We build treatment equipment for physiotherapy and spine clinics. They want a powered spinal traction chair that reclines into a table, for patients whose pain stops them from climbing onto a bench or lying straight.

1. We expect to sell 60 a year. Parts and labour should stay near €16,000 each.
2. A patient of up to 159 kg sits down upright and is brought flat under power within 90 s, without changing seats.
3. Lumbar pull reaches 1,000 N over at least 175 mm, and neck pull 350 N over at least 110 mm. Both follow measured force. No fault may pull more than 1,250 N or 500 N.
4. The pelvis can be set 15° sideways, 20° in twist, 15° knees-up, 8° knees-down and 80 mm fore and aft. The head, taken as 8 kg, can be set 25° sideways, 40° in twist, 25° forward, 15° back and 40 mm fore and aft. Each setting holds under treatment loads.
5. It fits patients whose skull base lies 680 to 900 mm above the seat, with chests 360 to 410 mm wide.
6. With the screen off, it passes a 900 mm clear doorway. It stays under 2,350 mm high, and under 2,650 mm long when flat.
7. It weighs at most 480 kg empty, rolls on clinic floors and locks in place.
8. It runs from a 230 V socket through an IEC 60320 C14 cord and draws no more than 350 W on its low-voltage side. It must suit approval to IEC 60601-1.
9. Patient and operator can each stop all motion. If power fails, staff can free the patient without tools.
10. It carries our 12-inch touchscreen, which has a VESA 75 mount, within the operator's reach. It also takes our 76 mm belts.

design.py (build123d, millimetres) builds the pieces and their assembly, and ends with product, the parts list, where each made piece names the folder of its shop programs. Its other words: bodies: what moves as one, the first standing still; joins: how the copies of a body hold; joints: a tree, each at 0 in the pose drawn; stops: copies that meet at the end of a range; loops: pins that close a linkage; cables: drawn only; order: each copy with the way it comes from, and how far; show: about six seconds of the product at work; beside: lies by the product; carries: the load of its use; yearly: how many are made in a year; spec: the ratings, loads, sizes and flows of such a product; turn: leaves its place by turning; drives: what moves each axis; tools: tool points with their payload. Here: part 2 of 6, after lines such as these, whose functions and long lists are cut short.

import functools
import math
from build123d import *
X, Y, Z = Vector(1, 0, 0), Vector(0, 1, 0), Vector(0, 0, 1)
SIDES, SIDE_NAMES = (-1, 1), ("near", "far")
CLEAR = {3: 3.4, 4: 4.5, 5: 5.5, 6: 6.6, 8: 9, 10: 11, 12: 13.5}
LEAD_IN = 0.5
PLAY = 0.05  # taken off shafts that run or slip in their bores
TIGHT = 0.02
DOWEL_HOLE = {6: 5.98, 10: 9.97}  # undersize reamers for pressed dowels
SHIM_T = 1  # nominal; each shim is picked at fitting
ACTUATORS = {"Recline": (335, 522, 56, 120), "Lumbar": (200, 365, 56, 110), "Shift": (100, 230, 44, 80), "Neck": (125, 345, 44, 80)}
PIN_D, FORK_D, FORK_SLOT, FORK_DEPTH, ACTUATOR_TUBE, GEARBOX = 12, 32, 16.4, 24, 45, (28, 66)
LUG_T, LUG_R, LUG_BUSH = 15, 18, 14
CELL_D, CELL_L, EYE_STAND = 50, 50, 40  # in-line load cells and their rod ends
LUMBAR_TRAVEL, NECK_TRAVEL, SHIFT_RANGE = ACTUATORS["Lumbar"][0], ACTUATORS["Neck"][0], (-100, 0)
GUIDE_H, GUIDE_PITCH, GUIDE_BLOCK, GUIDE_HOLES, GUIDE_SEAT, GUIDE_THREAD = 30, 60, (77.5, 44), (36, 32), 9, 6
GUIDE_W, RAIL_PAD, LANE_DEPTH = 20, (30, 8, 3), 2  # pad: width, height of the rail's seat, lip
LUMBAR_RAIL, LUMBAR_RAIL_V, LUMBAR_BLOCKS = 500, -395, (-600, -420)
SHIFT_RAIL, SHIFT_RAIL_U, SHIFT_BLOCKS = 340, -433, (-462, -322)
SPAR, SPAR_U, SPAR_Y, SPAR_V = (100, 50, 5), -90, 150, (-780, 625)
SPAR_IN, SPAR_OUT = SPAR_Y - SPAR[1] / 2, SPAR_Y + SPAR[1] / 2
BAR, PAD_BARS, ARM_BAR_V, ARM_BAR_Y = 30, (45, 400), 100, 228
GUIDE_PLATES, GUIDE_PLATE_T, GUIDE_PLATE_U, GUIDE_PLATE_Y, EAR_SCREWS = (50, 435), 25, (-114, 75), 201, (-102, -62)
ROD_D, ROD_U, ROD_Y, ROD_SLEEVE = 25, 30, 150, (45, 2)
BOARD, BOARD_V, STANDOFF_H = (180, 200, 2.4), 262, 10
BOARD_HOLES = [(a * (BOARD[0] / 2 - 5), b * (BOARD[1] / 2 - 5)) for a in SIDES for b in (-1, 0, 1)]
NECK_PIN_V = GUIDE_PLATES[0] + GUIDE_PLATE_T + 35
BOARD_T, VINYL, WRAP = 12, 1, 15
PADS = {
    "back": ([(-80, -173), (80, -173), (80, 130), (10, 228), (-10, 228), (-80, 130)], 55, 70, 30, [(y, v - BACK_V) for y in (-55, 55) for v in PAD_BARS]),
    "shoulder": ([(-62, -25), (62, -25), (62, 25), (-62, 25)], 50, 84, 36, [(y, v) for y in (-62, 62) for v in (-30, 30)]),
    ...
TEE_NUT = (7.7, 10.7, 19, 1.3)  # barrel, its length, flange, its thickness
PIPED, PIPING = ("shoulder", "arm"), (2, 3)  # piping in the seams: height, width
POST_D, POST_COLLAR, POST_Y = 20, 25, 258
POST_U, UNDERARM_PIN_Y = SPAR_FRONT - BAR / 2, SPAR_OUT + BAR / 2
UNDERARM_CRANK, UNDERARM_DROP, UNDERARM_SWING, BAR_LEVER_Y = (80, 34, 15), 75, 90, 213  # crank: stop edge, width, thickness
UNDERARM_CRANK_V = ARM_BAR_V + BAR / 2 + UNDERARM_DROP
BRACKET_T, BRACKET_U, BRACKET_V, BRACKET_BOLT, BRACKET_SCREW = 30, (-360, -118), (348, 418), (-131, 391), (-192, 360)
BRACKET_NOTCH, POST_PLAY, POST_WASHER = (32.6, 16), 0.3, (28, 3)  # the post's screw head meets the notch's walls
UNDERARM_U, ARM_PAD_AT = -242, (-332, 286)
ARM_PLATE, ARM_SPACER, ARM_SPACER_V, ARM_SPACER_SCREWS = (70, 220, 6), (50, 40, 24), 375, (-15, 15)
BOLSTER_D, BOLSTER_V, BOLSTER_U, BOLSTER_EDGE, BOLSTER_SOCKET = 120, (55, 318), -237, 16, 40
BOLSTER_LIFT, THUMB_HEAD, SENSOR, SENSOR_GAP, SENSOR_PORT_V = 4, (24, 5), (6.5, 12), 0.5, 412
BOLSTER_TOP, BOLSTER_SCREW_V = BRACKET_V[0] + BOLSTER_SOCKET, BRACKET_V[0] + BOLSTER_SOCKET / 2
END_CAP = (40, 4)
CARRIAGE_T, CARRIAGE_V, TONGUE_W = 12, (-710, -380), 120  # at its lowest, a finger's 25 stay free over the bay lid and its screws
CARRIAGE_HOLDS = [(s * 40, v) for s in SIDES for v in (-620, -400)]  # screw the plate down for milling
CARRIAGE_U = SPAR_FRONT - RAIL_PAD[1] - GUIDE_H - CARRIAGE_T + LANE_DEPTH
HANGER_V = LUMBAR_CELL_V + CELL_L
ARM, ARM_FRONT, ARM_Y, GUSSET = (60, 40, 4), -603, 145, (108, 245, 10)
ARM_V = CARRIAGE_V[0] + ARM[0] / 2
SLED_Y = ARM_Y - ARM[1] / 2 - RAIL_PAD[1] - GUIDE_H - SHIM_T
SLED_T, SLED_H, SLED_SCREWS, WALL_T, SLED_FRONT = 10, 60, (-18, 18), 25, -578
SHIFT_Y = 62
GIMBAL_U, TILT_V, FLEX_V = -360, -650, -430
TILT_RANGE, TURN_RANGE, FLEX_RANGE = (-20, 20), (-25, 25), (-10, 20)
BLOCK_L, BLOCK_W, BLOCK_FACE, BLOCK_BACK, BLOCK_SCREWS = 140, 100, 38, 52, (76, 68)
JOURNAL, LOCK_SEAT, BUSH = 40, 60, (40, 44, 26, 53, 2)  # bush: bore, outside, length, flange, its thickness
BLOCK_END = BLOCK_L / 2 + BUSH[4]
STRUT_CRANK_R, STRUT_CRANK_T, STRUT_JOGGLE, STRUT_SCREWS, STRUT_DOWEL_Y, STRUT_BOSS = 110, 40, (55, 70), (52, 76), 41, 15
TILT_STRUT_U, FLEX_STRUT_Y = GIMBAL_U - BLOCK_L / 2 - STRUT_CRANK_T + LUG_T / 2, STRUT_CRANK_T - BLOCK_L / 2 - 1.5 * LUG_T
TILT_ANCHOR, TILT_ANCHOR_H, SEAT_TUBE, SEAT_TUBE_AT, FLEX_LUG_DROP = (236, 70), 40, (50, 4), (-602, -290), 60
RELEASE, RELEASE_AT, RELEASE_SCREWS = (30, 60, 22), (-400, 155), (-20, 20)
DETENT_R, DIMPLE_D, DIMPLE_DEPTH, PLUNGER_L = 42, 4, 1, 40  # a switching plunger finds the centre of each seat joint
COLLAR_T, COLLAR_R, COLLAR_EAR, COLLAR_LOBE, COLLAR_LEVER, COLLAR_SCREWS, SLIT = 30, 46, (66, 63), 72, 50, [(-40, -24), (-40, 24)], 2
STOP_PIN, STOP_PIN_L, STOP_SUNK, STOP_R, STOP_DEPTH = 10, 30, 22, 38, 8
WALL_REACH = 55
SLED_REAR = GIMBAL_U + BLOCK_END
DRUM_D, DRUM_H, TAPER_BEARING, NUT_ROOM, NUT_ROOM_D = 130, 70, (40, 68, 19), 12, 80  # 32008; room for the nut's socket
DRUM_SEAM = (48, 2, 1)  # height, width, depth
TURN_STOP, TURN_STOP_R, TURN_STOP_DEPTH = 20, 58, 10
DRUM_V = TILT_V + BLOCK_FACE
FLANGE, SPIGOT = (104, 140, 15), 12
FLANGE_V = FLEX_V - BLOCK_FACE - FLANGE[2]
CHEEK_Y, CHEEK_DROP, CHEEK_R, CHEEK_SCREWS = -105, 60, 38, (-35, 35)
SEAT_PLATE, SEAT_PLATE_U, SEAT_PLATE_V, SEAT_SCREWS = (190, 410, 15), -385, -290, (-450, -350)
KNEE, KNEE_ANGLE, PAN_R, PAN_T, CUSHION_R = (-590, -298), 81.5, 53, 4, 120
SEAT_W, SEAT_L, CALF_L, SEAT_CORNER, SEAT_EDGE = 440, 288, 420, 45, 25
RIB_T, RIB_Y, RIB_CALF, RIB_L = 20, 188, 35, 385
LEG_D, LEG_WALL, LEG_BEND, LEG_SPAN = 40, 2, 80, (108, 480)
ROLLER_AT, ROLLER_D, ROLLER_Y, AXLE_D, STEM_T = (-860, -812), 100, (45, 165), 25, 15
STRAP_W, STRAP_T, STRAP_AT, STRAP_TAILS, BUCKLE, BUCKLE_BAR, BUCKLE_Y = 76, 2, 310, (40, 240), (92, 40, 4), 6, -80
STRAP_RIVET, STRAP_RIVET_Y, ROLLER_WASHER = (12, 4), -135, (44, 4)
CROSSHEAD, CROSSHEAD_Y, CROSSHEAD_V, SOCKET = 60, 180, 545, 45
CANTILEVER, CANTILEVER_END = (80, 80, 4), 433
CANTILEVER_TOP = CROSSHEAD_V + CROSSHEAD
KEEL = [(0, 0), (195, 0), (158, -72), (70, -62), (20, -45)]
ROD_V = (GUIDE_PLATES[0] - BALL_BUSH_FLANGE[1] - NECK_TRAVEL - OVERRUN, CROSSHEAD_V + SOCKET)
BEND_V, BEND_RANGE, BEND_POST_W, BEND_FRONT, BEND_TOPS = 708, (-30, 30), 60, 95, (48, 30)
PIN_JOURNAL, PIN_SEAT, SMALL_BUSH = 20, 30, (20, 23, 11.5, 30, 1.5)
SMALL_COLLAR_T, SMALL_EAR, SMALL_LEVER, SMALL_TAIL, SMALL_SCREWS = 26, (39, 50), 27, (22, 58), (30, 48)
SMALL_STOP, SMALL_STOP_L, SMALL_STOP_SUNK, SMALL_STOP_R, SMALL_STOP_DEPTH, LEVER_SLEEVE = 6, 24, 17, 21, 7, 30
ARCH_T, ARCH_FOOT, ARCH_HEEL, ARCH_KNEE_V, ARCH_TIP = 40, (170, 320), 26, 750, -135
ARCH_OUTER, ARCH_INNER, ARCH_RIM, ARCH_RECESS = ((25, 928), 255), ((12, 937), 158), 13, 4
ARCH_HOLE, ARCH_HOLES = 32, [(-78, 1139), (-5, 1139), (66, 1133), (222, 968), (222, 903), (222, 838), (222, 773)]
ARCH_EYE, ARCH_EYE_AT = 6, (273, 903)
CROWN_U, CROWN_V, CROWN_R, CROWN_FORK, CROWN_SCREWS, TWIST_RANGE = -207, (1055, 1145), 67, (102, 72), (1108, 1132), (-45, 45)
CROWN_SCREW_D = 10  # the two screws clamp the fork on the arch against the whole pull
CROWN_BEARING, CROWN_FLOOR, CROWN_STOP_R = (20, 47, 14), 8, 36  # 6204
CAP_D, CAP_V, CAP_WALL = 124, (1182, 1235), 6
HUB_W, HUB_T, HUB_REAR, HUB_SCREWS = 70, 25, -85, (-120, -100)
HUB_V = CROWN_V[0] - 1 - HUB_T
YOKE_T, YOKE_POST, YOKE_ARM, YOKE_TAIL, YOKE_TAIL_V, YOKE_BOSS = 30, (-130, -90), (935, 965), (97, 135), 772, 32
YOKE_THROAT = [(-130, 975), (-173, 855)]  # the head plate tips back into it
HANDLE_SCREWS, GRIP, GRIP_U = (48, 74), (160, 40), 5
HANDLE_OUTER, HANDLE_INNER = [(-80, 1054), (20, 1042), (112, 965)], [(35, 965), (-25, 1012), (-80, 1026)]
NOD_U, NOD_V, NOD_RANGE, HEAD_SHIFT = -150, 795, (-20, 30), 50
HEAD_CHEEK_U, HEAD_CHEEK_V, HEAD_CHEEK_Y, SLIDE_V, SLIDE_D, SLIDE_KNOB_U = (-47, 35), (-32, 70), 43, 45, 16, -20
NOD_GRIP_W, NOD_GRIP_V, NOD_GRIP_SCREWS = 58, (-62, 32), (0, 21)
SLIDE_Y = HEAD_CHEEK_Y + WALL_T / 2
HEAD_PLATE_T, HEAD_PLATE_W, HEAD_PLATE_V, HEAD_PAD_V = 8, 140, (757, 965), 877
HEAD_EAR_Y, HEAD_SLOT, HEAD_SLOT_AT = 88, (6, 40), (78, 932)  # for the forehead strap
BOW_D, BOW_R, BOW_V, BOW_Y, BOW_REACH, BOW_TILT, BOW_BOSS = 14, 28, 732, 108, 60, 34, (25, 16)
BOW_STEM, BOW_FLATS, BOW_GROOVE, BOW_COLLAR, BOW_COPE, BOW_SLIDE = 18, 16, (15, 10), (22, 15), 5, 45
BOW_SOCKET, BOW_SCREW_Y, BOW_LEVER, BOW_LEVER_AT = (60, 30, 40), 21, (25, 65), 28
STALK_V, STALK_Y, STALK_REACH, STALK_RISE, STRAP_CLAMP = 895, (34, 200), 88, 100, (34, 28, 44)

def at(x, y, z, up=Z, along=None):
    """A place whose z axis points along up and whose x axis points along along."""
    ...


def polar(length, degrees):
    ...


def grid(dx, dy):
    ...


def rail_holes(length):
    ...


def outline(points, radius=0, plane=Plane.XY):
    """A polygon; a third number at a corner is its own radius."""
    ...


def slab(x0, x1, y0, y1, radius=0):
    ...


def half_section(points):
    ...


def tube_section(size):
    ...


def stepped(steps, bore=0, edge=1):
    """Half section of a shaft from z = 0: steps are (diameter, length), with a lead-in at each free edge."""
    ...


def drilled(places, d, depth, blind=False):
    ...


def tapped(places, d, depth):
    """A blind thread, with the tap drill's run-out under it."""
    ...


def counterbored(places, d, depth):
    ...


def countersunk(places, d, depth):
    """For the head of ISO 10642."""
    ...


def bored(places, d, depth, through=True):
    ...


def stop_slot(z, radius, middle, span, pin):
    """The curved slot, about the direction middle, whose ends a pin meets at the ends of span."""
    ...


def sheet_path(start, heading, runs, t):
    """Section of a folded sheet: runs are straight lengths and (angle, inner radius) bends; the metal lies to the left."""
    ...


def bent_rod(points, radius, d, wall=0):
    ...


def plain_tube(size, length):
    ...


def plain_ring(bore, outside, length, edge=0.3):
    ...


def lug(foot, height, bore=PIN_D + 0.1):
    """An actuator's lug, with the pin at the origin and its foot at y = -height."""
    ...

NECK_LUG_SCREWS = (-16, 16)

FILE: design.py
def make_neck_lug():
    height = NECK_PIN_V - GUIDE_PLATES[0] - GUIDE_PLATE_T
    with BuildPart() as part:
        extrude(lug(56, height), LUG_T)
        tapped([at(u, -height, LUG_T / 2, -Y) for u in NECK_LUG_SCREWS], 6, 12)
    return part.part


CLIP_Z = FORK_D + 0.5


def make_clevis_pin():
    """With the groove for a DIN 6799 clip of size 9."""
    with BuildPart() as pin:
        revolve(Pos(0, 0, -4) * stepped([(18, 4), (PIN_D - PLAY, FORK_D + 5)], edge=0.5))
        with Locations((0, 0, CLIP_Z)):
            add(plain_ring(9, PIN_D + 2, 1.3, 0.1), mode=Mode.SUBTRACT)
    return pin.part


def make_controller_board():
    with BuildPart() as board:
        extrude(slab(-BOARD[0] / 2, BOARD[0] / 2, -BOARD[1] / 2, BOARD[1] / 2), BOARD[2])
        drilled([at(a, b, BOARD[2]) for a, b in BOARD_HOLES], 3.2, BOARD[2])
    return board.part


# ---------------------------------------------------------------- pads and underarm supports

def pad_outline(kind, inset, z):
    corners, radius = PADS[kind][:2]
    with BuildSketch(Plane.XY.offset(z)) as shape:
        add(outline(corners))
        offset(amount=radius - inset)
    return shape.sketch


def pad_form(kind, inset, z):
    height, edge = PADS[kind][2:4]
    with BuildPart() as form:
        extrude(pad_outline(kind, inset, z), height - inset - z, dir=Z)
        fillet(form.edges().group_by(Axis.Z)[-1], edge - inset)
    return form.part


def make_pad_board(kind):
    """The vinyl is drawn round into the rebate on its back."""
    with BuildPart() as board:
        extrude(pad_outline(kind, VINYL, VINYL), BOARD_T - VINYL, dir=Z)
        extrude(pad_outline(kind, VINYL + WRAP + 1, 0), VINYL, dir=Z)
        drilled([at(x, y, BOARD_T) for x, y in PADS[kind][4]], TEE_NUT[0], BOARD_T)
    return board.part


def make_pad_foam(kind):
    return pad_form(kind, VINYL, BOARD_T)


def make_pad_cover(kind):
    with BuildPart() as cover:
        add(pad_form(kind, 0, 0))
        add(pad_form(kind, VINYL, VINYL), mode=Mode.SUBTRACT)
        extrude(pad_outline(kind, VINYL + WRAP, 0), VINYL, dir=Z, mode=Mode.SUBTRACT)
    return cover.part


def make_pad_piping(kind):
    (proud, width), (height, edge) = PIPING, PADS[kind][2:4]
    with BuildPart() as piping:
        extrude(pad_outline(kind, -proud, height - edge - width), width, dir=Z)
        fillet(piping.edges().filter_by(Plane.XY), 0.45 * width)
        extrude(pad_outline(kind, 0, 0), height, dir=Z, mode=Mode.SUBTRACT)
    return piping.part


UNDERARM_PIN_L = BAR + UNDERARM_DROP + UNDERARM_CRANK[2]
POST_SHOULDER, POST_L = BRACKET_V[0] + BRACKET_NOTCH[1] - UNDERARM_CRANK_V, BRACKET_V[1] + POST_PLAY - UNDERARM_CRANK_V
POST_SCREW_Z = POST_SHOULDER - BRACKET_NOTCH[1] / 2


def make_underarm_pin():
    with BuildPart() as pin:
        revolve(stepped([(POST_D - PLAY, UNDERARM_PIN_L)]))
        tapped([at(0, 0, 0, -Z)], 8, 16)
    return pin.part


def make_underarm_crank():
    """The pin is the origin. The straight edge meets the spar's side at one end of the swing, and its front at the other."""
    (edge, width, t), throw = UNDERARM_CRANK, POST_Y - UNDERARM_PIN_Y
    half = [(edge / 2, -BAR / 2, 2), (edge / 2, 0, 6), (width / 2, BAR / 2, 12), (width / 2, throw + width / 2, width / 2 - 1)]
    with BuildPart() as crank:
        extrude(outline(half + [(-x, y, r) for x, y, r in reversed(half)]), t)
        drilled([at(0, y, t) for y in (0, throw)], POST_D + 0.1, t)
    return crank.part


def make_underarm_post():
    foot = UNDERARM_CRANK[2]
    with BuildPart() as post:
        revolve(stepped([(POST_D, foot), (POST_COLLAR, POST_SHOULDER - foot), (POST_D - PLAY, POST_L - POST_SHOULDER)], edge=LEAD_IN))
        drilled([at(POST_COLLAR / 2, 0, POST_SCREW_Z, X)], 6, POST_COLLAR)
        tapped([at(0, 0, POST_L)], 8, 16)
    return post.part


def bracket_outline():
    (front, rear), (low, high) = BRACKET_U, BRACKET_V
    return outline([(front, low, 12), (rear, low, 6), (rear, high, 12), (front + 40, high, 10), (front, high - 22, 10)])


def bolt_slot():
    """Keeps the square neck of the clamp's bolt from turning, from either side."""
    with BuildSketch() as slot:
        with Locations(BRACKET_BOLT):
            SlotCenterToCenter(8.5, 8.5, rotation=90)
    return slot.sketch


def make_underarm_bracket():
    """Its rear end is a slit clamp on the post."""
    rear, (low, high), (notch, notch_h) = BRACKET_U[1], BRACKET_V, BRACKET_NOTCH
    with BuildPart() as bracket:
        extrude(bracket_outline(), BRACKET_T)
        extrude(bolt_slot(), BRACKET_T, mode=Mode.SUBTRACT)
        extrude(slab(POST_U - notch / 2, POST_U + notch / 2, low, low + notch_h), BRACKET_T, mode=Mode.SUBTRACT)
        drilled([at(POST_U, high, BRACKET_T / 2, Y)], POST_D, high - low)
        extrude(Pos(0, 0, BRACKET_T / 2) * slab(POST_U, rear, low, high), SLIT / 2, both=True, mode=Mode.SUBTRACT)
        drilled([at(BOLSTER_U, low, BRACKET_T / 2, -Y)], POST_D + 0.1, BOLSTER_SOCKET + BOLSTER_LIFT + 1, blind=True)
        drilled([at(BOLSTER_U, BOLSTER_SCREW_V, BRACKET_T), at(*BRACKET_SCREW, BRACKET_T)], 6, BRACKET_T)
        drilled([at(BOLSTER_U, high, BRACKET_T / 2, Y)], CLEAR[6], high - BOLSTER_TOP)  # for the sensor
        drilled([at(BOLSTER_U, SENSOR_PORT_V, BRACKET_T)], CLEAR[5], BRACKET_T)  # for its lead
        drilled([at(UNDERARM_U + u, high, BRACKET_T / 2, Y) for u, _ in PADS["underarm"][4]], CLEAR[6], high - low)
        drilled([at(ARM_PAD_AT[0] + u, ARM_SPACER_V, BRACKET_T) for u in ARM_SPACER_SCREWS], CLEAR[8], BRACKET_T)
    return bracket.part


def make_arm_pad_plate():
    """Backs the whole pad."""
    w, h, t = ARM_PLATE
    with BuildPart() as plate:
        extrude(slab(-w / 2, w / 2, -h / 2, h / 2, 10), t)
        drilled([at(u, v, t) for u, v in PADS["arm"][4]], CLEAR[6], t)
    return plate.part


def make_arm_pad_spacer():
    with BuildPart() as spacer:
        Box(*ARM_SPACER, align=(Align.CENTER, Align.CENTER, Align.MIN))
        drilled([at(u, 0, ARM_SPACER[2]) for u in ARM_SPACER_SCREWS], 8, ARM_SPACER[2])
    return spacer.part


BOLSTER_ROD_L = BOLSTER_TOP - BOLSTER_V[0]


def make_bolster_rod():
    with BuildPart() as rod:
        revolve(stepped([(POST_D, BOLSTER_ROD_L)]))
        drilled([at(POST_D / 2, 0, BOLSTER_SCREW_V - BOLSTER_LIFT / 2 - BOLSTER_V[0], X)], 6 + BOLSTER_LIFT, POST_D)
        tapped([at(0, 0, 0, -Z)], 8, 16)
    return rod.part


def foam_roll(bore, d, length, edge):
    with BuildPart() as roll:
        revolve(half_section([(bore / 2, 0), (d / 2, 0, edge), (d / 2, length, edge), (bore / 2, length)]))
    return roll.part


def make_bolster_foam():
    return foam_roll(POST_D, BOLSTER_D - 2 * VINYL, BOLSTER_V[1] - BOLSTER_V[0], BOLSTER_EDGE)


SLEEVE_PATH = ((0, -BOLSTER_D / 2), 0, [(359, BOLSTER_D / 2 - VINYL)], VINYL)


def make_bolster_sleeve():
    with BuildPart() as sleeve:
        extrude(sheet_path(*SLEEVE_PATH), (BOLSTER_V[1] - BOLSTER_V[0]) / 2 - BOLSTER_EDGE, both=True)
    return sleeve.part


def make_end_cap():
    with BuildPart() as cap:
        Cylinder(END_CAP[0] / 2, END_CAP[1], align=(Align.CENTER, Align.CENTER, Align.MIN))
        drilled([at(0, 0, END_CAP[1])], CLEAR[8], END_CAP[1])
    return cap.part


# ---------------------------------------------------------------- lumbar carriage and sled

SHIFT_PIN_U = SLED_REAR + WALL_T + EYE_STAND + SHIFT_RANGE[1] + ACTUATORS["Shift"][1]


LANE_Y = {-1: SPAR_Y - GUIDE_BLOCK[1] / 2, 1: SPAR_Y - GUIDE_BLOCK[1] / 2 - 1}  # the near blocks lie against their lane's edge


def make_carriage_plate():
    """The lanes for the rails' blocks are milled after welding. At the top of the stroke the tongue stays 30 short of the back pad."""
    low, high = CARRIAGE_V
    half = [(SPAR_OUT, low, 5), (SPAR_OUT, high, 10), (TONGUE_W / 2, high, 30), (TONGUE_W / 2, HANGER_V + LUG_T, 10)]
    with BuildPart() as plate:
        extrude(outline(half + [(-y, v, r) for y, v, r in reversed(half)]), CARRIAGE_T)
        drilled([at(s * SPAR_Y + b, v + a, CARRIAGE_T) for s in SIDES for v in LUMBAR_BLOCKS for a, b in grid(*GUIDE_HOLES)], CLEAR[5], CARRIAGE_T)
        drilled([at(y, v, CARRIAGE_T) for y, v in CARRIAGE_HOLDS], CLEAR[6], CARRIAGE_T)
        extrude(slab(SHIFT_Y - 26, SHIFT_Y + 26, low - 30, ARM_V + 26, 20), CARRIAGE_T, mode=Mode.SUBTRACT)  # for the shift actuator
        for s in SIDES:
            extrude(Pos(0, 0, CARRIAGE_T) * slab(s * LANE_Y[s], s * SPAR_OUT, low, high), LANE_DEPTH, dir=-Z, mode=Mode.SUBTRACT)
    return plate.part


def make_carriage_arm():
    """After welding, drill and tap reach the rail's pad from outside, through both walls."""
    length = CARRIAGE_U - ARM_FRONT
    with BuildPart() as arm:
        extrude(tube_section(ARM), length)
        drilled([at(0, ARM[1] / 2, SHIFT_RAIL_U + u - ARM_FRONT, Y) for u in rail_holes(SHIFT_RAIL)], CLEAR[6], ARM[1])
    return arm.part


def make_carriage_gusset():
    with BuildPart() as gusset:
        extrude(outline([(0, 0), (0, GUSSET[1]), (-12, GUSSET[1]), (-GUSSET[0], 12), (-GUSSET[0], 0)]), GUSSET[2])
    return gusset.part


def make_cell_hanger():
    root, w = CARRIAGE_U + CARRIAGE_T - SPAR_U, TONGUE_W / 2 - 10
    with BuildPart() as hanger:
        extrude(outline([(root, -w), (28, -28, 20), (28, 28, 20), (root, w)]), LUG_T)
        drilled([at(0, 0, LUG_T)], CLEAR[12], LUG_T)
    return hanger.part


def make_shift_bracket():
    """Reaches over the shift actuator's motor to its rear pin, which is the origin."""
    root = CARRIAGE_U + CARRIAGE_T - SHIFT_PIN_U
    with BuildPart() as bracket:
        extrude(outline([(root, 80), (-LUG_R, 80, 8), (-LUG_R, -LUG_R, 16), (45, -LUG_R, 20), (45, 135, 40), (root, 150)]), LUG_T)
        drilled([at(0, 0, LUG_T)], PIN_D + 0.1, LUG_T)
    return bracket.part


def make_sled_side():
    with BuildPart() as side:
        extrude(slab(SLED_FRONT, SLED_REAR + WALL_T, -SLED_H / 2, SLED_H / 2, 4), SLED_T)
        drilled([at(u + a, b, SLED_T) for u in SHIFT_BLOCKS for a, b in grid(*GUIDE_HOLES)], CLEAR[5], SLED_T)
        drilled([at(u + WALL_T / 2, v, SLED_T) for u in (SLED_FRONT, SLED_REAR) for v in SLED_SCREWS], CLEAR[8], SLED_T)
        tapped([at(TILT_STRUT_U, SLED_H / 2, SLED_T / 2, Y)], 6, 17)
    return side.part


def make_sled_shim():
    """Between a rail's block and the sled."""
    w, h = GUIDE_HOLES[0] + 14, GUIDE_BLOCK[1]
    with BuildPart() as shim:
        extrude(slab(-w / 2, w / 2, -h / 2, h / 2, 2), SHIM_T)
        drilled([at(a, b, SHIM_T) for a, b in grid(*GUIDE_HOLES)], CLEAR[5], SHIM_T)
    return shim.part


def sled_wall(bore):
    w, low = SLED_Y - SLED_T, ARM_V - SLED_H / 2 - TILT_V
    with BuildPart() as wall:
        extrude(outline([(-w, low), (w, low), (w, 5, 10), (35, WALL_REACH, 10), (-35, WALL_REACH, 10), (-w, 5, 10)]), WALL_T)
        bored([at(0, 0, WALL_T)], bore, WALL_T)
        drilled([at(0, WALL_REACH, WALL_T / 2, Y)], CLEAR[10], WALL_REACH)
        tapped([at(s * w, ARM_V - TILT_V + v, WALL_T / 2, X * s) for s in SIDES for v in SLED_SCREWS], 8, 18)
    return wall.part


def make_sled_front_wall():
    return sled_wall(LOCK_SEAT)


def make_sled_rear_wall():
    """z points forward, and x to the near side."""
    with BuildPart() as wall:
        add(sled_wall(JOURNAL))
        extrude(stop_slot(WALL_T, STOP_R, 0, TILT_RANGE, STOP_PIN), -STOP_DEPTH, dir=Z, mode=Mode.SUBTRACT)
        drilled([at(-SHIFT_Y, ARM_V - TILT_V, WALL_T)], 12, WALL_T)
        drilled([at(0, -DETENT_R, WALL_T)], 10, WALL_T)
    return wall.part


def make_tilt_anchor():
    """Sits on and between the sled's sides, round the tilt shaft; its ear reaches over the far arm to the strut's pin."""
    (reach, rise), top, ear, inside, outside = TILT_ANCHOR, TILT_ANCHOR_H, STRUT_BOSS, SLED_Y - SLED_T - 0.2, SLED_Y + 4
    belly = [(inside, 0), (inside, -8), (50, -8, 10), (30, -46, 20)]
    neck = [(outside, 0), (outside + 12, 12, 6), (reach - 20, 12, 20), (reach + ear, 45, 20), (reach + ear, rise + ear, ear - 1), (reach - ear, rise + ear, ear - 1), (reach - ear, top, 12)]
    with BuildPart() as anchor:
        extrude(outline([(-outside, top, 3), (-outside, 0), *((-x, *rest) for x, *rest in belly), *reversed(belly), *neck]), LUG_T)
        drilled([at(0, 0, LUG_T)], LOCK_SEAT + 4, LUG_T)
        drilled([at(reach, rise, LUG_T)], PIN_D + 0.1, LUG_T)
        drilled([at(s * (SLED_Y - SLED_T / 2), top, LUG_T / 2, Y) for s in SIDES], CLEAR[6], top)
    return anchor.part


# ---------------------------------------------------------------- seat gimbal and seat

def make_gimbal_block():
    """The bore runs along z; the crank sits on the +z end, and the +x face carries the next joint."""
    with BuildPart() as block:
        extrude(slab(-BLOCK_BACK, BLOCK_FACE, -BLOCK_W / 2, BLOCK_W / 2), BLOCK_L / 2, both=True)
        bored([at(0, 0, BLOCK_L / 2)], BUSH[1], BLOCK_L)
        tapped([at(x, y, BLOCK_L / 2) for x, y in grid(*STRUT_SCREWS)], 8, 17)
        drilled([at(0, s * STRUT_DOWEL_Y, BLOCK_L / 2) for s in SIDES], DOWEL_HOLE[STOP_PIN], STOP_PIN_L - LUG_T + 1, blind=True)
        drilled([at(-DETENT_R, 0, -BLOCK_L / 2, -Z)], DIMPLE_D, DIMPLE_DEPTH, blind=True)
        drilled([at(0, -STOP_R, -BLOCK_L / 2, -Z)], DOWEL_HOLE[STOP_PIN], STOP_SUNK, blind=True)
        drilled([at(BLOCK_FACE, b, a, X) for a, b in grid(*BLOCK_SCREWS)], CLEAR[8], BLOCK_FACE + BLOCK_BACK)
    return block.part


def strut_crank_outline():
    half = [(-BLOCK_FACE, BLOCK_W / 2, 12), (BLOCK_FACE, BLOCK_W / 2, 12), (STRUT_JOGGLE[0], 25, 15), (STRUT_CRANK_R + STRUT_BOSS, STRUT_BOSS - 2, 12)]
    return outline(half + [(x, -y, r) for x, y, r in reversed(half)])


def make_strut_crank():
    """Joggled: its hub is the top of the piece and its tongue the bottom. Either face of the hub goes on a block."""
    t, (inner, outer) = STRUT_CRANK_T, STRUT_JOGGLE
    with BuildPart() as crank:
        extrude(strut_crank_outline(), t)
        extrude(slab(-BLOCK_W, inner, -BLOCK_W, BLOCK_W), t - LUG_T, mode=Mode.SUBTRACT)
        extrude(Pos(0, 0, LUG_T) * slab(outer, 2 * STRUT_CRANK_R, -BLOCK_W, BLOCK_W), t, mode=Mode.SUBTRACT)
        drilled([at(0, 0, t)], LOCK_SEAT + 2, t)
        drilled([at(x, y, t) for x, y in grid(*STRUT_SCREWS)], CLEAR[8], t)
        drilled([at(0, s * STRUT_DOWEL_Y, t) for s in SIDES], STOP_PIN + TIGHT, t)
        drilled([at(STRUT_CRANK_R, 0, t)], LUG_BUSH, t)
    return crank.part


def split_collar(shape, t, bore, ear, lever, thread):
    """A collar with its ears along +x, which a lever on the +y side draws shut."""
    with BuildPart() as collar:
        extrude(shape, t, dir=Z)
        bored([at(0, 0, t)], bore, t)
        drilled([at(lever, ear[1] / 2, t / 2, Y)], CLEAR[thread], ear[1] / 2)
        drilled([at(lever, -ear[1] / 2, t / 2, -Y)], thread, ear[1] / 2)
        extrude(slab(0, ear[0], -SLIT / 2, SLIT / 2), t, mode=Mode.SUBTRACT)
    return collar.part


def seat_collar_outline():
    reach, ears = COLLAR_EAR
    with BuildSketch() as shape:
        Circle(COLLAR_R)
        add(slab(0, reach, -ears / 2, ears / 2, 3))
        add(slab(-BLOCK_BACK, 0, -COLLAR_LOBE / 2, COLLAR_LOBE / 2, 10))
        fillet(shape.vertices().filter_by(lambda p: abs(math.hypot(p.X, p.Y) - COLLAR_R) < 0.01 and abs(p.Y) > 1), 9)
    return shape.sketch.face()


def make_seat_lock_collar():
    with BuildPart() as collar:
        add(split_collar(seat_collar_outline(), COLLAR_T, LOCK_SEAT, COLLAR_EAR, COLLAR_LEVER, 12))
        counterbored([at(x, y, COLLAR_T) for x, y in COLLAR_SCREWS], 8, COLLAR_T)
        drilled([at(-BLOCK_BACK, 0, COLLAR_T / 2, -X)], 10, BLOCK_BACK)
    return collar.part


def joint_shaft(seat, seat_l, journal, journal_l, thread):
    """The thick seat first, then the journal; a cross screw holds each end."""
    with BuildPart() as shaft:
        revolve(stepped([(seat - PLAY, seat_l), (journal - PLAY, journal_l)], edge=LEAD_IN))
        drilled([at(seat / 2, 0, z, X) for z in (WALL_T / 2, seat_l + journal_l - WALL_T / 2)], thread, seat)
    return shaft.part


def make_tilt_shaft():
    return joint_shaft(LOCK_SEAT, GIMBAL_U - BLOCK_END - SLED_FRONT, JOURNAL, 2 * BLOCK_END + WALL_T, 10)


def make_flexion_shaft():
    return joint_shaft(LOCK_SEAT, WALL_T - CHEEK_Y - BLOCK_END, JOURNAL, 2 * BLOCK_END + WALL_T, 10)


def drum_notch():
    return stop_slot(DRUM_H - TURN_STOP_DEPTH, TURN_STOP_R, -90, TURN_RANGE, TURN_STOP)


def make_rotation_drum():
    _, seat, width = TAPER_BEARING
    r, low, high = seat / 2 - TIGHT, NUT_ROOM + width, DRUM_H - width
    inside = [(r + 1, DRUM_H), (r, DRUM_H - 1), (r, high), (r - 4, high), (r - 4, low), (r, low),
              (r, NUT_ROOM + 1), (r + 1, NUT_ROOM), (NUT_ROOM_D / 2, NUT_ROOM), (NUT_ROOM_D / 2, 1), (NUT_ROOM_D / 2 + 1, 0)]
    seam, seam_w, seam_depth = DRUM_SEAM
    with BuildPart() as drum:
        revolve(half_section([(DRUM_D / 2 - 2, 0), (DRUM_D / 2, 2), (DRUM_D / 2, DRUM_H - 2), (DRUM_D / 2 - 2, DRUM_H), *inside]))
        revolve(Plane.XZ * slab(DRUM_D / 2 - seam_depth, DRUM_D, seam, seam + seam_w), mode=Mode.SUBTRACT)
        tapped([at(a, b, 0, -Z) for a, b in grid(*BLOCK_SCREWS)], 8, 22)
        tapped([at(x, y, DRUM_H) for x, y in COLLAR_SCREWS], 8, 17)
        extrude(drum_notch(), TURN_STOP_DEPTH, dir=Z, mode=Mode.SUBTRACT)
    return drum.part


SPINDLE_THREAD = NUT_ROOM - 2


def make_seat_spindle():
    """M40 x 1.5 for a KM8 nut at its foot."""
    with BuildPart() as spindle:
        revolve(stepped([(JOURNAL, SPINDLE_THREAD + DRUM_H - NUT_ROOM), (LOCK_SEAT - PLAY, FLANGE_V - DRUM_V - DRUM_H), (JOURNAL, SPIGOT)]))
        drilled([at(-LOCK_SEAT / 2, 0, SPINDLE_THREAD + DRUM_H - NUT_ROOM + COLLAR_T / 2, -X)], DIMPLE_D, DIMPLE_DEPTH, blind=True)
    return spindle.part


def make_spindle_flange():
    with BuildPart() as flange:
        extrude(slab(-FLANGE[0] / 2, FLANGE[0] / 2, -FLANGE[1] / 2, FLANGE[1] / 2, 20), FLANGE[2])
        drilled([at(0, 0, FLANGE[2])], JOURNAL + 0.3, FLANGE[2])
        drilled([at(b, a, FLANGE[2]) for a, b in grid(*BLOCK_SCREWS)], 8, FLANGE[2])
    return flange.part


def make_rotation_stop():
    with BuildPart() as post:
        Cylinder(TURN_STOP / 2, FLANGE_V - DRUM_V - DRUM_H + TURN_STOP_DEPTH - 1, align=(Align.CENTER, Align.CENTER, Align.MIN))
    return post.part


def seat_cheek(bore):
    top = SEAT_PLATE_V - FLEX_V
    with BuildPart() as cheek:
        extrude(outline([(-WALL_REACH, -CHEEK_DROP, CHEEK_R), (WALL_REACH, -CHEEK_DROP, CHEEK_R), (WALL_REACH, top), (-WALL_REACH, top)]), WALL_T)
        bored([at(0, 0, WALL_T)], bore, WALL_T)
        drilled([at(WALL_REACH, 0, WALL_T / 2, X)], CLEAR[10], WALL_REACH)
        tapped([at(u, top, WALL_T / 2, Y) for u in CHEEK_SCREWS], 10, 22)
    return cheek.part


def make_near_seat_cheek():
    return seat_cheek(LOCK_SEAT)


def make_far_seat_cheek():
    with BuildPart() as cheek:
        add(seat_cheek(JOURNAL))
        extrude(stop_slot(WALL_T, STOP_R, 180, FLEX_RANGE, STOP_PIN), -STOP_DEPTH, dir=Z, mode=Mode.SUBTRACT)
        drilled([at(0, DETENT_R, WALL_T)], 10, WALL_T)
    return cheek.part


CHEEK_HOLES = [(GIMBAL_U + u, y) for y in (CHEEK_Y - WALL_T / 2, BLOCK_END + WALL_T / 2) for u in CHEEK_SCREWS]
RIB_HOLES = [(u, s * RIB_Y) for s in SIDES for u in SEAT_SCREWS]
RELEASE_HOLES = [(RELEASE_AT[0] + u, s * RELEASE_AT[1]) for s in SIDES for u in RELEASE_SCREWS]


def make_seat_plate():
    w, h, t = SEAT_PLATE
    with BuildPart() as plate:
        extrude(slab(-w / 2, w / 2, -h / 2, h / 2, 15), t)
        drilled([at(u - SEAT_PLATE_U, y, t) for u, y in CHEEK_HOLES], CLEAR[10], t)
        drilled([at(u - SEAT_PLATE_U, y, t) for u, y in RIB_HOLES], CLEAR[8], t)
        drilled([at(u - SEAT_PLATE_U, y, t) for u, y in RELEASE_HOLES], CLEAR[5], t)
    return plate.part


def seat_form(inset, low, high, edge=0):
    """Seat and calf slabs joined by the knee, between two distances from the knee's centre; z halves the knee."""
    w = SEAT_W / 2 - inset
    with BuildPart() as form:
        for length, turn in ((SEAT_L, Rot(0, KNEE_ANGLE / 2, 0)), (CALF_L, Rot(0, 0, 180) * Rot(0, KNEE_ANGLE / 2, 0))):
            end = [(length - inset, s * w, SEAT_CORNER - inset) for s in SIDES]
            with BuildPart(mode=Mode.PRIVATE) as leaf:
                extrude(outline([(0, -w), *end, (0, w)], plane=Plane.XY.offset(low)), high - low, dir=Z)
                if edge:
                    fillet(leaf.edges().group_by(Axis.Z)[-1].filter_by(lambda e: e.center().X > 1), edge)
            add(leaf.part.moved(turn))
        section = outline([(-w, low), (w, low), (w, high, edge), (-w, high, edge)], plane=Plane.YZ)
        revolve(Rot(0, -KNEE_ANGLE / 2, 0) * section, Axis.Y, KNEE_ANGLE)
    return form.part


PAN_START = polar(PAN_R, 90 + KNEE_ANGLE / 2) - polar(CALF_L - VINYL, KNEE_ANGLE / 2)
PAN_PATH = (tuple(PAN_START), KNEE_ANGLE / 2, [CALF_L - VINYL, (-KNEE_ANGLE, PAN_R), SEAT_L - VINYL], PAN_T)


def make_seat_pan():
    return seat_form(VINYL, PAN_R, PAN_R + PAN_T)


def make_seat_foam():
    return seat_form(VINYL, PAN_R + PAN_T + VINYL, CUSHION_R - VINYL, SEAT_EDGE - VINYL)


CALF_DOWN = Rot(0, KNEE_ANGLE / 2, 0)


def seat_cover_mouth():
    """At the lower end of the calf pad"""
    w = SEAT_W / 2 - SEAT_CORNER - 5
    return Plane.YZ.offset(VINYL - CALF_L) * slab(-w, w, PAN_R + PAN_T + 7, CUSHION_R - SEAT_EDGE - 6, 8)


def make_seat_cover():
    """A sleeve that is pulled over the foam; -x runs down the calf pad."""
    with BuildPart() as cover:
        add(CALF_DOWN * seat_form(0, PAN_R + PAN_T, CUSHION_R, SEAT_EDGE))
        add(CALF_DOWN * make_seat_foam(), mode=Mode.SUBTRACT)
        extrude(seat_cover_mouth(), VINYL, dir=-X, mode=Mode.SUBTRACT)
    return cover.part


PIPING_R = CUSHION_R - SEAT_EDGE - PIPING[1]
PIPING_DOWN = STRAP_AT - STRAP_W / 2 - 1


def make_seat_piping():
    """In the side seam, from the calf strap up; -x runs down the calf pad."""
    path = (-PIPING_DOWN, PIPING_R), 0, [PIPING_DOWN, (-KNEE_ANGLE, PIPING_R), SEAT_L - SEAT_CORNER], PIPING[1]
    with BuildPart() as piping:
        extrude(sheet_path(*path), PIPING[0] / 2, both=True)
        fillet(piping.edges().filter_by(lambda e: e.length > 2 * PIPING[1]), 0.4 * PIPING[0])
    return piping.part


def calf_point(down, out):
    """A place beside the calf pad, from the knee's centre."""
    return polar(down, 180 + KNEE_ANGLE) + polar(out, 90 + KNEE_ANGLE)


def make_seat_rib():
    under, rear = SEAT_PLATE_V + SEAT_PLATE[2] - KNEE[1], SEAT_L - 2 * VINYL - WRAP - 12
    with BuildPart() as rib:
        with BuildSketch():
            with BuildLine():
                knee = CenterArc((0, 0), PAN_R, 90, KNEE_ANGLE)
                Polyline(knee @ 1, calf_point(RIB_L, PAN_R), calf_point(RIB_L, RIB_CALF), calf_point(80, RIB_CALF), (50, under), (rear, under), (rear, PAN_R), knee @ 0)
            make_face()
        extrude(amount=RIB_T, dir=Z)
        tapped([at(u - KNEE[0], under, RIB_T / 2, -Y) for u in SEAT_SCREWS], 8, 18)
    return rib.part


def make_seat_cross_tube():
    d, wall = SEAT_TUBE
    return plain_ring(d - 2 * wall, d, 2 * RIB_Y - RIB_T, 0.01)


def make_flexion_lug():
    """A ring on the cross tube, which is the origin."""
    with BuildPart() as part:
        with BuildSketch():
            Circle(SEAT_TUBE[0] / 2 + 10)
            add(outline([(-LUG_R - 8, 0), (-LUG_R + 2, -FLEX_LUG_DROP - LUG_R, 14), (LUG_R - 2, -FLEX_LUG_DROP - LUG_R, 14), (LUG_R + 8, 0)]))
        extrude(amount=LUG_T)
        drilled([at(0, 0, LUG_T)], SEAT_TUBE[0] + 0.3, LUG_T)
        drilled([at(0, -FLEX_LUG_DROP, LUG_T)], PIN_D + 0.1, LUG_T)
    return part.part


LEG_PATH = [(-LEG_SPAN[0], -RIB_Y, 0), (-LEG_SPAN[1], -RIB_Y, 0), (-LEG_SPAN[1], RIB_Y, 0), (-LEG_SPAN[0], RIB_Y, 0)]
LEG_OUT = RIB_CALF - LEG_D / 2
STEM_ROOT = Vector(*KNEE) + calf_point(LEG_SPAN[1], LEG_OUT)
STEM = Vector(*ROLLER_AT) - STEM_ROOT


def make_leg_tube():
    return bent_rod(LEG_PATH, LEG_BEND, LEG_D, LEG_WALL)


def make_roller_stem():
    with BuildPart() as stem:
        extrude(outline([(8, -LEG_D / 2 - 2), (STEM.length + 28, -27, 24), (STEM.length + 28, 27, 24), (8, LEG_D / 2 + 2)]), STEM_T)
        drilled([at(0, 0, STEM_T)], LEG_D, STEM_T)
        drilled([at(STEM.length, 0, STEM_T)], AXLE_D + 0.3, STEM_T)
    return stem.part


def make_roller_axle():
    with BuildPart() as axle:
        Cylinder(AXLE_D / 2, 2 * ROLLER_Y[1])
        tapped([at(0, 0, s * ROLLER_Y[1], Z * s) for s in SIDES], 8, 16)
    return axle.part


def make_foot_roller():
    return foam_roll(AXLE_D, ROLLER_D, ROLLER_Y[1] - ROLLER_Y[0], 14)


STRAP_LEG = CUSHION_R - SEAT_EDGE - PAN_R
STRAP_FLAT = SEAT_W / 2 - SEAT_EDGE - BUCKLE[1] / 2 + BUCKLE_BAR
TURN_BACK = [(180, BUCKLE[2] / 2), BUCKLE_BAR + 1, (45, STRAP_T), 1, (-45, STRAP_T)]  # round the buckle's bar and back over itself
SHORT_STRAP, LONG_STRAP = (((-SEAT_W / 2, PAN_R), 90, [STRAP_LEG, (-90, SEAT_EDGE), STRAP_FLAT - s * BUCKLE_Y, *TURN_BACK, tail], STRAP_T) for s, tail in zip(SIDES, STRAP_TAILS))
STRAP_TOP = CUSHION_R + 2.8 * STRAP_T

def make_calf_strap(path):
    """The short one's tail is riveted. The long one's lets out 170 for the legs, and holds by hook-and-loop tape, which is left out"""
    with BuildPart() as strap:
        extrude(sheet_path(*path), STRAP_W / 2, both=True)
        if path == SHORT_STRAP:
            drilled([at(STRAP_RIVET_Y, 0, STRAP_TOP)], STRAP_RIVET[1], STRAP_TOP - CUSHION_R)
    return strap.part


# ---------------------------------------------------------------- neck carriage and head unit

def make_guide_rod():
    with BuildPart() as rod:
        Cylinder(ROD_D / 2, ROD_V[1] - ROD_V[0], align=(Align.CENTER, Align.CENTER, Align.MIN))
        tapped([at(0, 0, 0, -Z), at(0, 0, ROD_V[1] - ROD_V[0])], 8, 18)
    return rod.part


def make_crosshead():
    """Lies with its sockets toward +z."""
    with BuildPart() as bar:
        extrude(slab(-CROSSHEAD_Y, CROSSHEAD_Y, -CROSSHEAD / 2, CROSSHEAD / 2), CROSSHEAD)
        bored([at(s * ROD_Y, 0, CROSSHEAD) for s in SIDES], ROD_D + TIGHT, SOCKET, through=False)
        drilled([at(s * ROD_Y, 0, CROSSHEAD) for s in SIDES], CLEAR[8], CROSSHEAD)
        drilled([at(0, 0, CROSSHEAD)], CLEAR[12], CROSSHEAD)
    return bar.part


CANTILEVER_U = ROD_U + CROSSHEAD / 2


def make_cantilever():
    return plain_tube(CANTILEVER, CANTILEVER_END - CANTILEVER_U)


def make_cantilever_keel():
    with BuildPart() as keel:
        extrude(outline([p if p[1] == 0 else (*p, 8) for p in KEEL]), GUSSET[2])
    return keel.part


def bend_post(bore, top):
    r, foot = BEND_POST_W / 2, CANTILEVER_TOP - BEND_V
    with BuildPart() as post:
        extrude(outline([(-r, foot), (r, foot), (r, top, 22), (-r, top, 22)]), WALL_T)
        bored([at(0, 0, WALL_T)], bore, WALL_T)
        drilled([at(r, 0, WALL_T / 2, X)], CLEAR[6], r)
    return post.part


def make_front_bend_post():
    return bend_post(PIN_SEAT, BEND_TOPS[0])


def make_rear_bend_post():
    with BuildPart() as post:
        add(bend_post(PIN_JOURNAL, BEND_TOPS[1]))
        extrude(stop_slot(WALL_T, SMALL_STOP_R, 90, BEND_RANGE, STOP_PIN), -STOP_DEPTH, dir=Z, mode=Mode.SUBTRACT)
    return post.part


BEND_REAR = ARCH_FOOT[1] + SMALL_BUSH[4]


def make_bend_shaft():
    shoulder = ARCH_FOOT[0] - SMALL_BUSH[4]
    return joint_shaft(PIN_SEAT, shoulder - BEND_FRONT, PIN_JOURNAL, BEND_REAR + WALL_T - shoulder, 6)


def head_collar_outline():
    reach, r, (tail, top) = SMALL_EAR[0], SMALL_EAR[1] / 2, SMALL_TAIL
    return outline([(reach, -r, 3), (reach, r, 3), (tail / 2, r, 6), (tail / 2, top, 6), (-tail / 2, top, 6), (-tail / 2, r + 2, 6), (-r, 10, 12), (-r, -r, 20)])


def make_head_lock_collar():
    with BuildPart() as collar:
        add(split_collar(head_collar_outline(), SMALL_COLLAR_T, PIN_SEAT, SMALL_EAR, SMALL_LEVER, 10))
        drilled([at(0, 0, 0, -Z)], SMALL_BUSH[3] + 2, SMALL_BUSH[4] + 0.5)
        counterbored([at(0, y, SMALL_COLLAR_T) for y in SMALL_SCREWS], 6, SMALL_COLLAR_T)
    return collar.part


def arch_outline(inset, tip, low, heel):
    (outer, big), (inner, small) = ARCH_OUTER, ARCH_INNER
    with BuildSketch() as shape:
        with BuildLine():
            back = CenterArc(outer, big - inset, 0, 90)
            belly = CenterArc(inner, small + inset, 0, 90)
            Polyline(back @ 1, (tip, (back @ 1).Y), (tip, (belly @ 1).Y), belly @ 1)
            Polyline(belly @ 0, ((belly @ 0).X, low), *heel, back @ 0)
        make_face()
        if inset:
            fillet(shape.vertices().filter_by(lambda p: abs(p.X - tip) < 0.01 or abs(p.Y - low) < 0.01), 10)
    return shape.sketch


def make_arch():
    low, rear, mid = BEND_V - ARCH_HEEL, ARCH_FOOT[1], ARCH_T / 2
    recess = arch_outline(ARCH_RIM, ARCH_TIP + 33, low + 56, [(sum((ARCH_OUTER[0][0], ARCH_OUTER[1])) - ARCH_RIM, low + 56)])
    with BuildPart() as arch:
        extrude(arch_outline(0, ARCH_TIP, low, [(rear, low), (rear, ARCH_KNEE_V)]), ARCH_T, dir=Z)
        for z in (0, ARCH_T - ARCH_RECESS):
            extrude(Pos(0, 0, z) * recess, ARCH_RECESS, dir=Z, mode=Mode.SUBTRACT)
        drilled([at(u, v, ARCH_T) for u, v in ARCH_HOLES], ARCH_HOLE, ARCH_T)
        drilled([at(*ARCH_EYE_AT, ARCH_T)], ARCH_EYE, ARCH_T)
        drilled([at(ARCH_TIP + 15, v, ARCH_T) for v in CROWN_SCREWS], CLEAR[CROWN_SCREW_D], ARCH_T)
        bored([at(ARCH_FOOT[0], BEND_V, mid, -X)], SMALL_BUSH[1], rear - ARCH_FOOT[0])
        tapped([at(ARCH_FOOT[0], BEND_V + v, mid, -X) for v in SMALL_SCREWS], 6, 17)
        drilled([at(rear, BEND_V + SMALL_STOP_R, mid, X)], DOWEL_HOLE[STOP_PIN], STOP_SUNK, blind=True)
    return arch.part


CROWN_H = CROWN_V[1] - CROWN_V[0]


def make_crown_housing():
    reach, width = CROWN_FORK
    with BuildPart() as housing:
        with BuildSketch() as plan:
            Circle(CROWN_R)
            add(slab(0, reach, -width / 2, width / 2, 4))
            fillet(plan.vertices().filter_by(lambda p: 40 < p.X < CROWN_R - 1 and abs(p.Y) > 1), 12)
            add(slab(ARCH_TIP - CROWN_U - 10, reach + 20, -ARCH_T / 2 - 0.05, ARCH_T / 2 + 0.05, 10), mode=Mode.SUBTRACT)
        extrude(amount=CROWN_H)
        bored([at(0, 0, CROWN_H)], CROWN_BEARING[1], CROWN_H - CROWN_FLOOR, through=False)
        drilled([at(0, 0, CROWN_H)], 40, CROWN_H)
        tapped([at(0, -y, CROWN_H) for y in SMALL_SCREWS], 6, 17)
        extrude(stop_slot(0, CROWN_STOP_R, 0, TWIST_RANGE, SMALL_STOP), SMALL_STOP_DEPTH, dir=Z, mode=Mode.SUBTRACT)
        for s, d in ((-1, CLEAR[CROWN_SCREW_D]), (1, CROWN_SCREW_D)):
            drilled([at(ARCH_TIP + 15 - CROWN_U, s * width / 2, v - CROWN_V[0], Y * s) for v in CROWN_SCREWS], d, width / 2)
    return housing.part


CROWN_GAP = CROWN_H - CROWN_FLOOR - 2 * CROWN_BEARING[2]


def make_crown_outer_spacer():
    return plain_ring(41, CROWN_BEARING[1] - 0.2, CROWN_GAP)


def make_crown_inner_spacer():
    return plain_ring(PIN_JOURNAL + 0.1, 26, CROWN_GAP)


def make_crown_sleeve():
    return plain_ring(PIN_JOURNAL + 0.1, 26, CROWN_FLOOR + 1)


def make_crown_spindle():
    top = CAP_V[1] - CAP_WALL - HUB_V
    with BuildPart() as spindle:
        revolve(stepped([(PIN_JOURNAL - TIGHT, CROWN_V[1] - HUB_V), (PIN_SEAT - PLAY, top + HUB_V - CROWN_V[1])]))
        drilled([at(PIN_JOURNAL / 2, 0, HUB_T / 2, X)], 6, PIN_JOURNAL)
        tapped([at(0, 0, top)], 8, 14)
    return spindle.part


def make_crown_cap():
    r, h = CAP_D / 2, CAP_V[1] - CAP_V[0]
    with BuildPart() as cap:
        revolve(half_section([(r - CAP_WALL, 0), (r, 0), (r, h, 6), (CLEAR[8] / 2, h), (CLEAR[8] / 2, h - CAP_WALL), (r - CAP_WALL, h - CAP_WALL, 1)]))
    return cap.part


def make_yoke_hub():
    r = HUB_W / 2
    with BuildPart() as hub:
        extrude(outline([(-r, -r, r - 8), (HUB_REAR - CROWN_U, -r, 20), (HUB_REAR - CROWN_U, r, 20), (-r, r, r - 8)]), HUB_T)
        bored([at(0, 0, HUB_T)], PIN_JOURNAL, HUB_T)
        drilled([at(0, -r, HUB_T / 2, -Y)], CLEAR[6], r)
        drilled([at(CROWN_STOP_R, 0, HUB_T)], DOWEL_HOLE[SMALL_STOP], SMALL_STOP_SUNK, blind=True)
        counterbored([at(u - CROWN_U, 0, HUB_T) for u in HUB_SCREWS], 8, HUB_T)
    return hub.part


def make_yoke():
    (front, rear), (low, high), (inside, outside) = YOKE_POST, YOKE_ARM, YOKE_TAIL
    foot = NOD_V - YOKE_BOSS
    shape = [(front, HUB_V), *((*p, 30) for p in YOKE_THROAT), (NOD_U - YOKE_BOSS, NOD_V + 25, 30), (NOD_U - YOKE_BOSS, foot, 30), (rear, foot, 30), (rear, low, 12), (inside, low, 12),
             (inside, YOKE_TAIL_V, 8), (outside, YOKE_TAIL_V, 8), (outside, high, 15), (rear, high, 12), (rear, HUB_V)]
    with BuildPart() as yoke:
        extrude(outline(shape), YOKE_T)
        bored([at(NOD_U, NOD_V, YOKE_T)], SMALL_BUSH[1], YOKE_T)
        drilled([at(NOD_U, NOD_V + v, YOKE_T) for v in SMALL_SCREWS], 6, YOKE_T)
        drilled([at(NOD_U + SMALL_STOP_R, NOD_V, 0, -Z)], DOWEL_HOLE[SMALL_STOP], SMALL_STOP_SUNK, blind=True)
        tapped([at(u, HUB_V, YOKE_T / 2, Y) for u in HUB_SCREWS], 8, 20)
        drilled([at(u, high, YOKE_T / 2, Y) for u in HANDLE_SCREWS], CLEAR[6], high - low)
    return yoke.part


def make_yoke_handle():
    with BuildPart() as handle:
        with BuildSketch() as horn:
            with BuildLine():
                ThreePointArc(*HANDLE_OUTER)
                Line(HANDLE_OUTER[-1], HANDLE_INNER[0])
                ThreePointArc(*HANDLE_INNER)
                Line(HANDLE_INNER[-1], HANDLE_OUTER[0])
            make_face()
            fillet(horn.vertices().filter_by(lambda p: p.X < -70), 8)
            fillet(horn.vertices().filter_by(lambda p: p.X > 100), 3)
        extrude(amount=YOKE_T, dir=Z)
        tapped([at(u, YOKE_ARM[1], YOKE_T / 2, -Y) for u in HANDLE_SCREWS], 6, 15)
    return handle.part


def make_yoke_grip():
    w, h = GRIP
    with BuildPart() as grip:
        extrude(outline([(-w / 2, -h, 15), (w / 2, -h, 5), (w / 2, 0), (-w / 2, 0)]), YOKE_T)
        drilled([at(u - GRIP_U, 0, YOKE_T / 2, Y) for u in HANDLE_SCREWS], CLEAR[6], h)
    return grip.part


NOD_END = HEAD_CHEEK_Y + WALL_T
NOD_SHOULDER = YOKE_T / 2 + SMALL_BUSH[4]


def make_nod_shaft():
    return joint_shaft(PIN_SEAT, NOD_END - NOD_SHOULDER, PIN_JOURNAL, NOD_END + NOD_SHOULDER, 6)


FAR_CHEEK_T = NOD_END - NOD_SHOULDER


def head_cheek(bore, t):
    (front, rear), (low, high) = HEAD_CHEEK_U, HEAD_CHEEK_V
    with BuildPart() as cheek:
        extrude(outline([(front, low, 30), (rear, low, 26), (rear, high, 6), (front, high, 6)]), t)
        bored([at(0, 0, t)], bore, t)
        drilled([at(0, low, WALL_T / 2, -Y)], CLEAR[6], -low)
        bored([at(front, SLIDE_V, WALL_T / 2, -X)], SLIDE_D, rear - front)
    return cheek.part


def make_near_head_cheek():
    with BuildPart() as cheek:
        add(head_cheek(PIN_SEAT, WALL_T))
        drilled([at(SLIDE_KNOB_U, HEAD_CHEEK_V[1], WALL_T / 2, Y)], 8, HEAD_CHEEK_V[1] - SLIDE_V)
        tapped([at(HEAD_CHEEK_U[1], v, WALL_T / 2, X) for v in NOD_GRIP_SCREWS], 6, 14)
    return cheek.part


def make_nod_grip():
    (front, low), (rear, high) = (HEAD_CHEEK_U[1], NOD_GRIP_V[0]), (HEAD_CHEEK_U[1] + NOD_GRIP_W, NOD_GRIP_V[1])
    with BuildPart() as grip:
        extrude(outline([(front, low, 14), (rear, low, 14), (rear, high, 3), (front, high, 3)]), WALL_T)
        drilled([at(rear, v, WALL_T / 2, X) for v in NOD_GRIP_SCREWS], CLEAR[6], NOD_GRIP_W)
    return grip.part


def make_far_head_cheek():
    with BuildPart() as cheek:
        add(head_cheek(PIN_JOURNAL, FAR_CHEEK_T))
        extrude(stop_slot(FAR_CHEEK_T, SMALL_STOP_R, 0, (-NOD_RANGE[1], -NOD_RANGE[0]), SMALL_STOP), -SMALL_STOP_DEPTH, dir=Z, mode=Mode.SUBTRACT)
    return cheek.part


SLIDE_L = HEAD_CHEEK_U[1] - HEAD_CHEEK_U[0] + HEAD_SHIFT


def make_head_slide_rod():
    with BuildPart() as rod:
        revolve(stepped([(SLIDE_D - 2 * PLAY, SLIDE_L)], edge=LEAD_IN))
        tapped([at(0, 0, 0, -Z)], 6, 12)
        tapped([at(0, 0, SLIDE_L)], 8, 15)
    return rod.part


def make_head_plate():
    """x points to the far side, z rearward."""
    t, (low, high), (slot_y, slot_v) = HEAD_PLATE_T, HEAD_PLATE_V, HEAD_SLOT_AT
    ear, (tongue, socket_h, _) = 2 * slot_v - high, BOW_SOCKET
    half = [(tongue / 2 + 2, BOW_V - socket_h / 2, 6), (HEAD_PLATE_W / 2, low, 25), (HEAD_PLATE_W / 2, ear - 10, 8), (HEAD_EAR_Y, ear, 8), (HEAD_EAR_Y, high, 12)]
    with BuildPart() as plate:
        with BuildSketch():
            add(outline(half + [(-y, v, r) for y, v, r in reversed(half)]))
            with Locations(*[(s * slot_y, slot_v) for s in SIDES]):
                SlotOverall(HEAD_SLOT[1], HEAD_SLOT[0], rotation=90, mode=Mode.SUBTRACT)
        extrude(amount=t)
        countersunk([at(s * y, v, 0, -Z) for y, v in ((SLIDE_Y, NOD_V + SLIDE_V), (BOW_SCREW_Y, BOW_V)) for s in SIDES], 8, t)
        drilled([at(0, BOW_V, t)], BOW_STEM + 0.5, t)
        drilled([at(y, HEAD_PAD_V + v, t) for y, v in PADS["head"][4]], CLEAR[6], t)
    return plate.part


BOW_PATH = [(-BOW_REACH, -BOW_Y, 0), (0, -BOW_Y, 0), (0, BOW_Y, 0), (-BOW_REACH, BOW_Y, 0)]
STALK_PATH = [(0, STALK_Y[0], 0), (0, STALK_Y[1], 0), (-STALK_REACH, STALK_Y[1], 0), (-STALK_REACH, STALK_Y[1], STALK_RISE)]


def make_neck_bow():
    return bent_rod(BOW_PATH, BOW_R, BOW_D)


def make_bow_boss():
    side, t = BOW_BOSS
    with BuildPart() as boss:
        Box(side, side, t, align=(Align.CENTER, Align.CENTER, Align.MIN))
        drilled([at(0, 0, t)], 12, t)
    return boss.part


BOW_STEM_L = BOW_COLLAR[1] + HEAD_PLATE_T + BOW_SOCKET[2] + BOW_SLIDE
BOW_LEVER_Z = BOW_COLLAR[1] + HEAD_PLATE_T + BOW_LEVER_AT
BOW_FLAT_Z, BOW_GROOVE_Z = BOW_LEVER_Z - 6, BOW_LEVER_Z + BOW_SLIDE - BOW_GROOVE[1] / 2
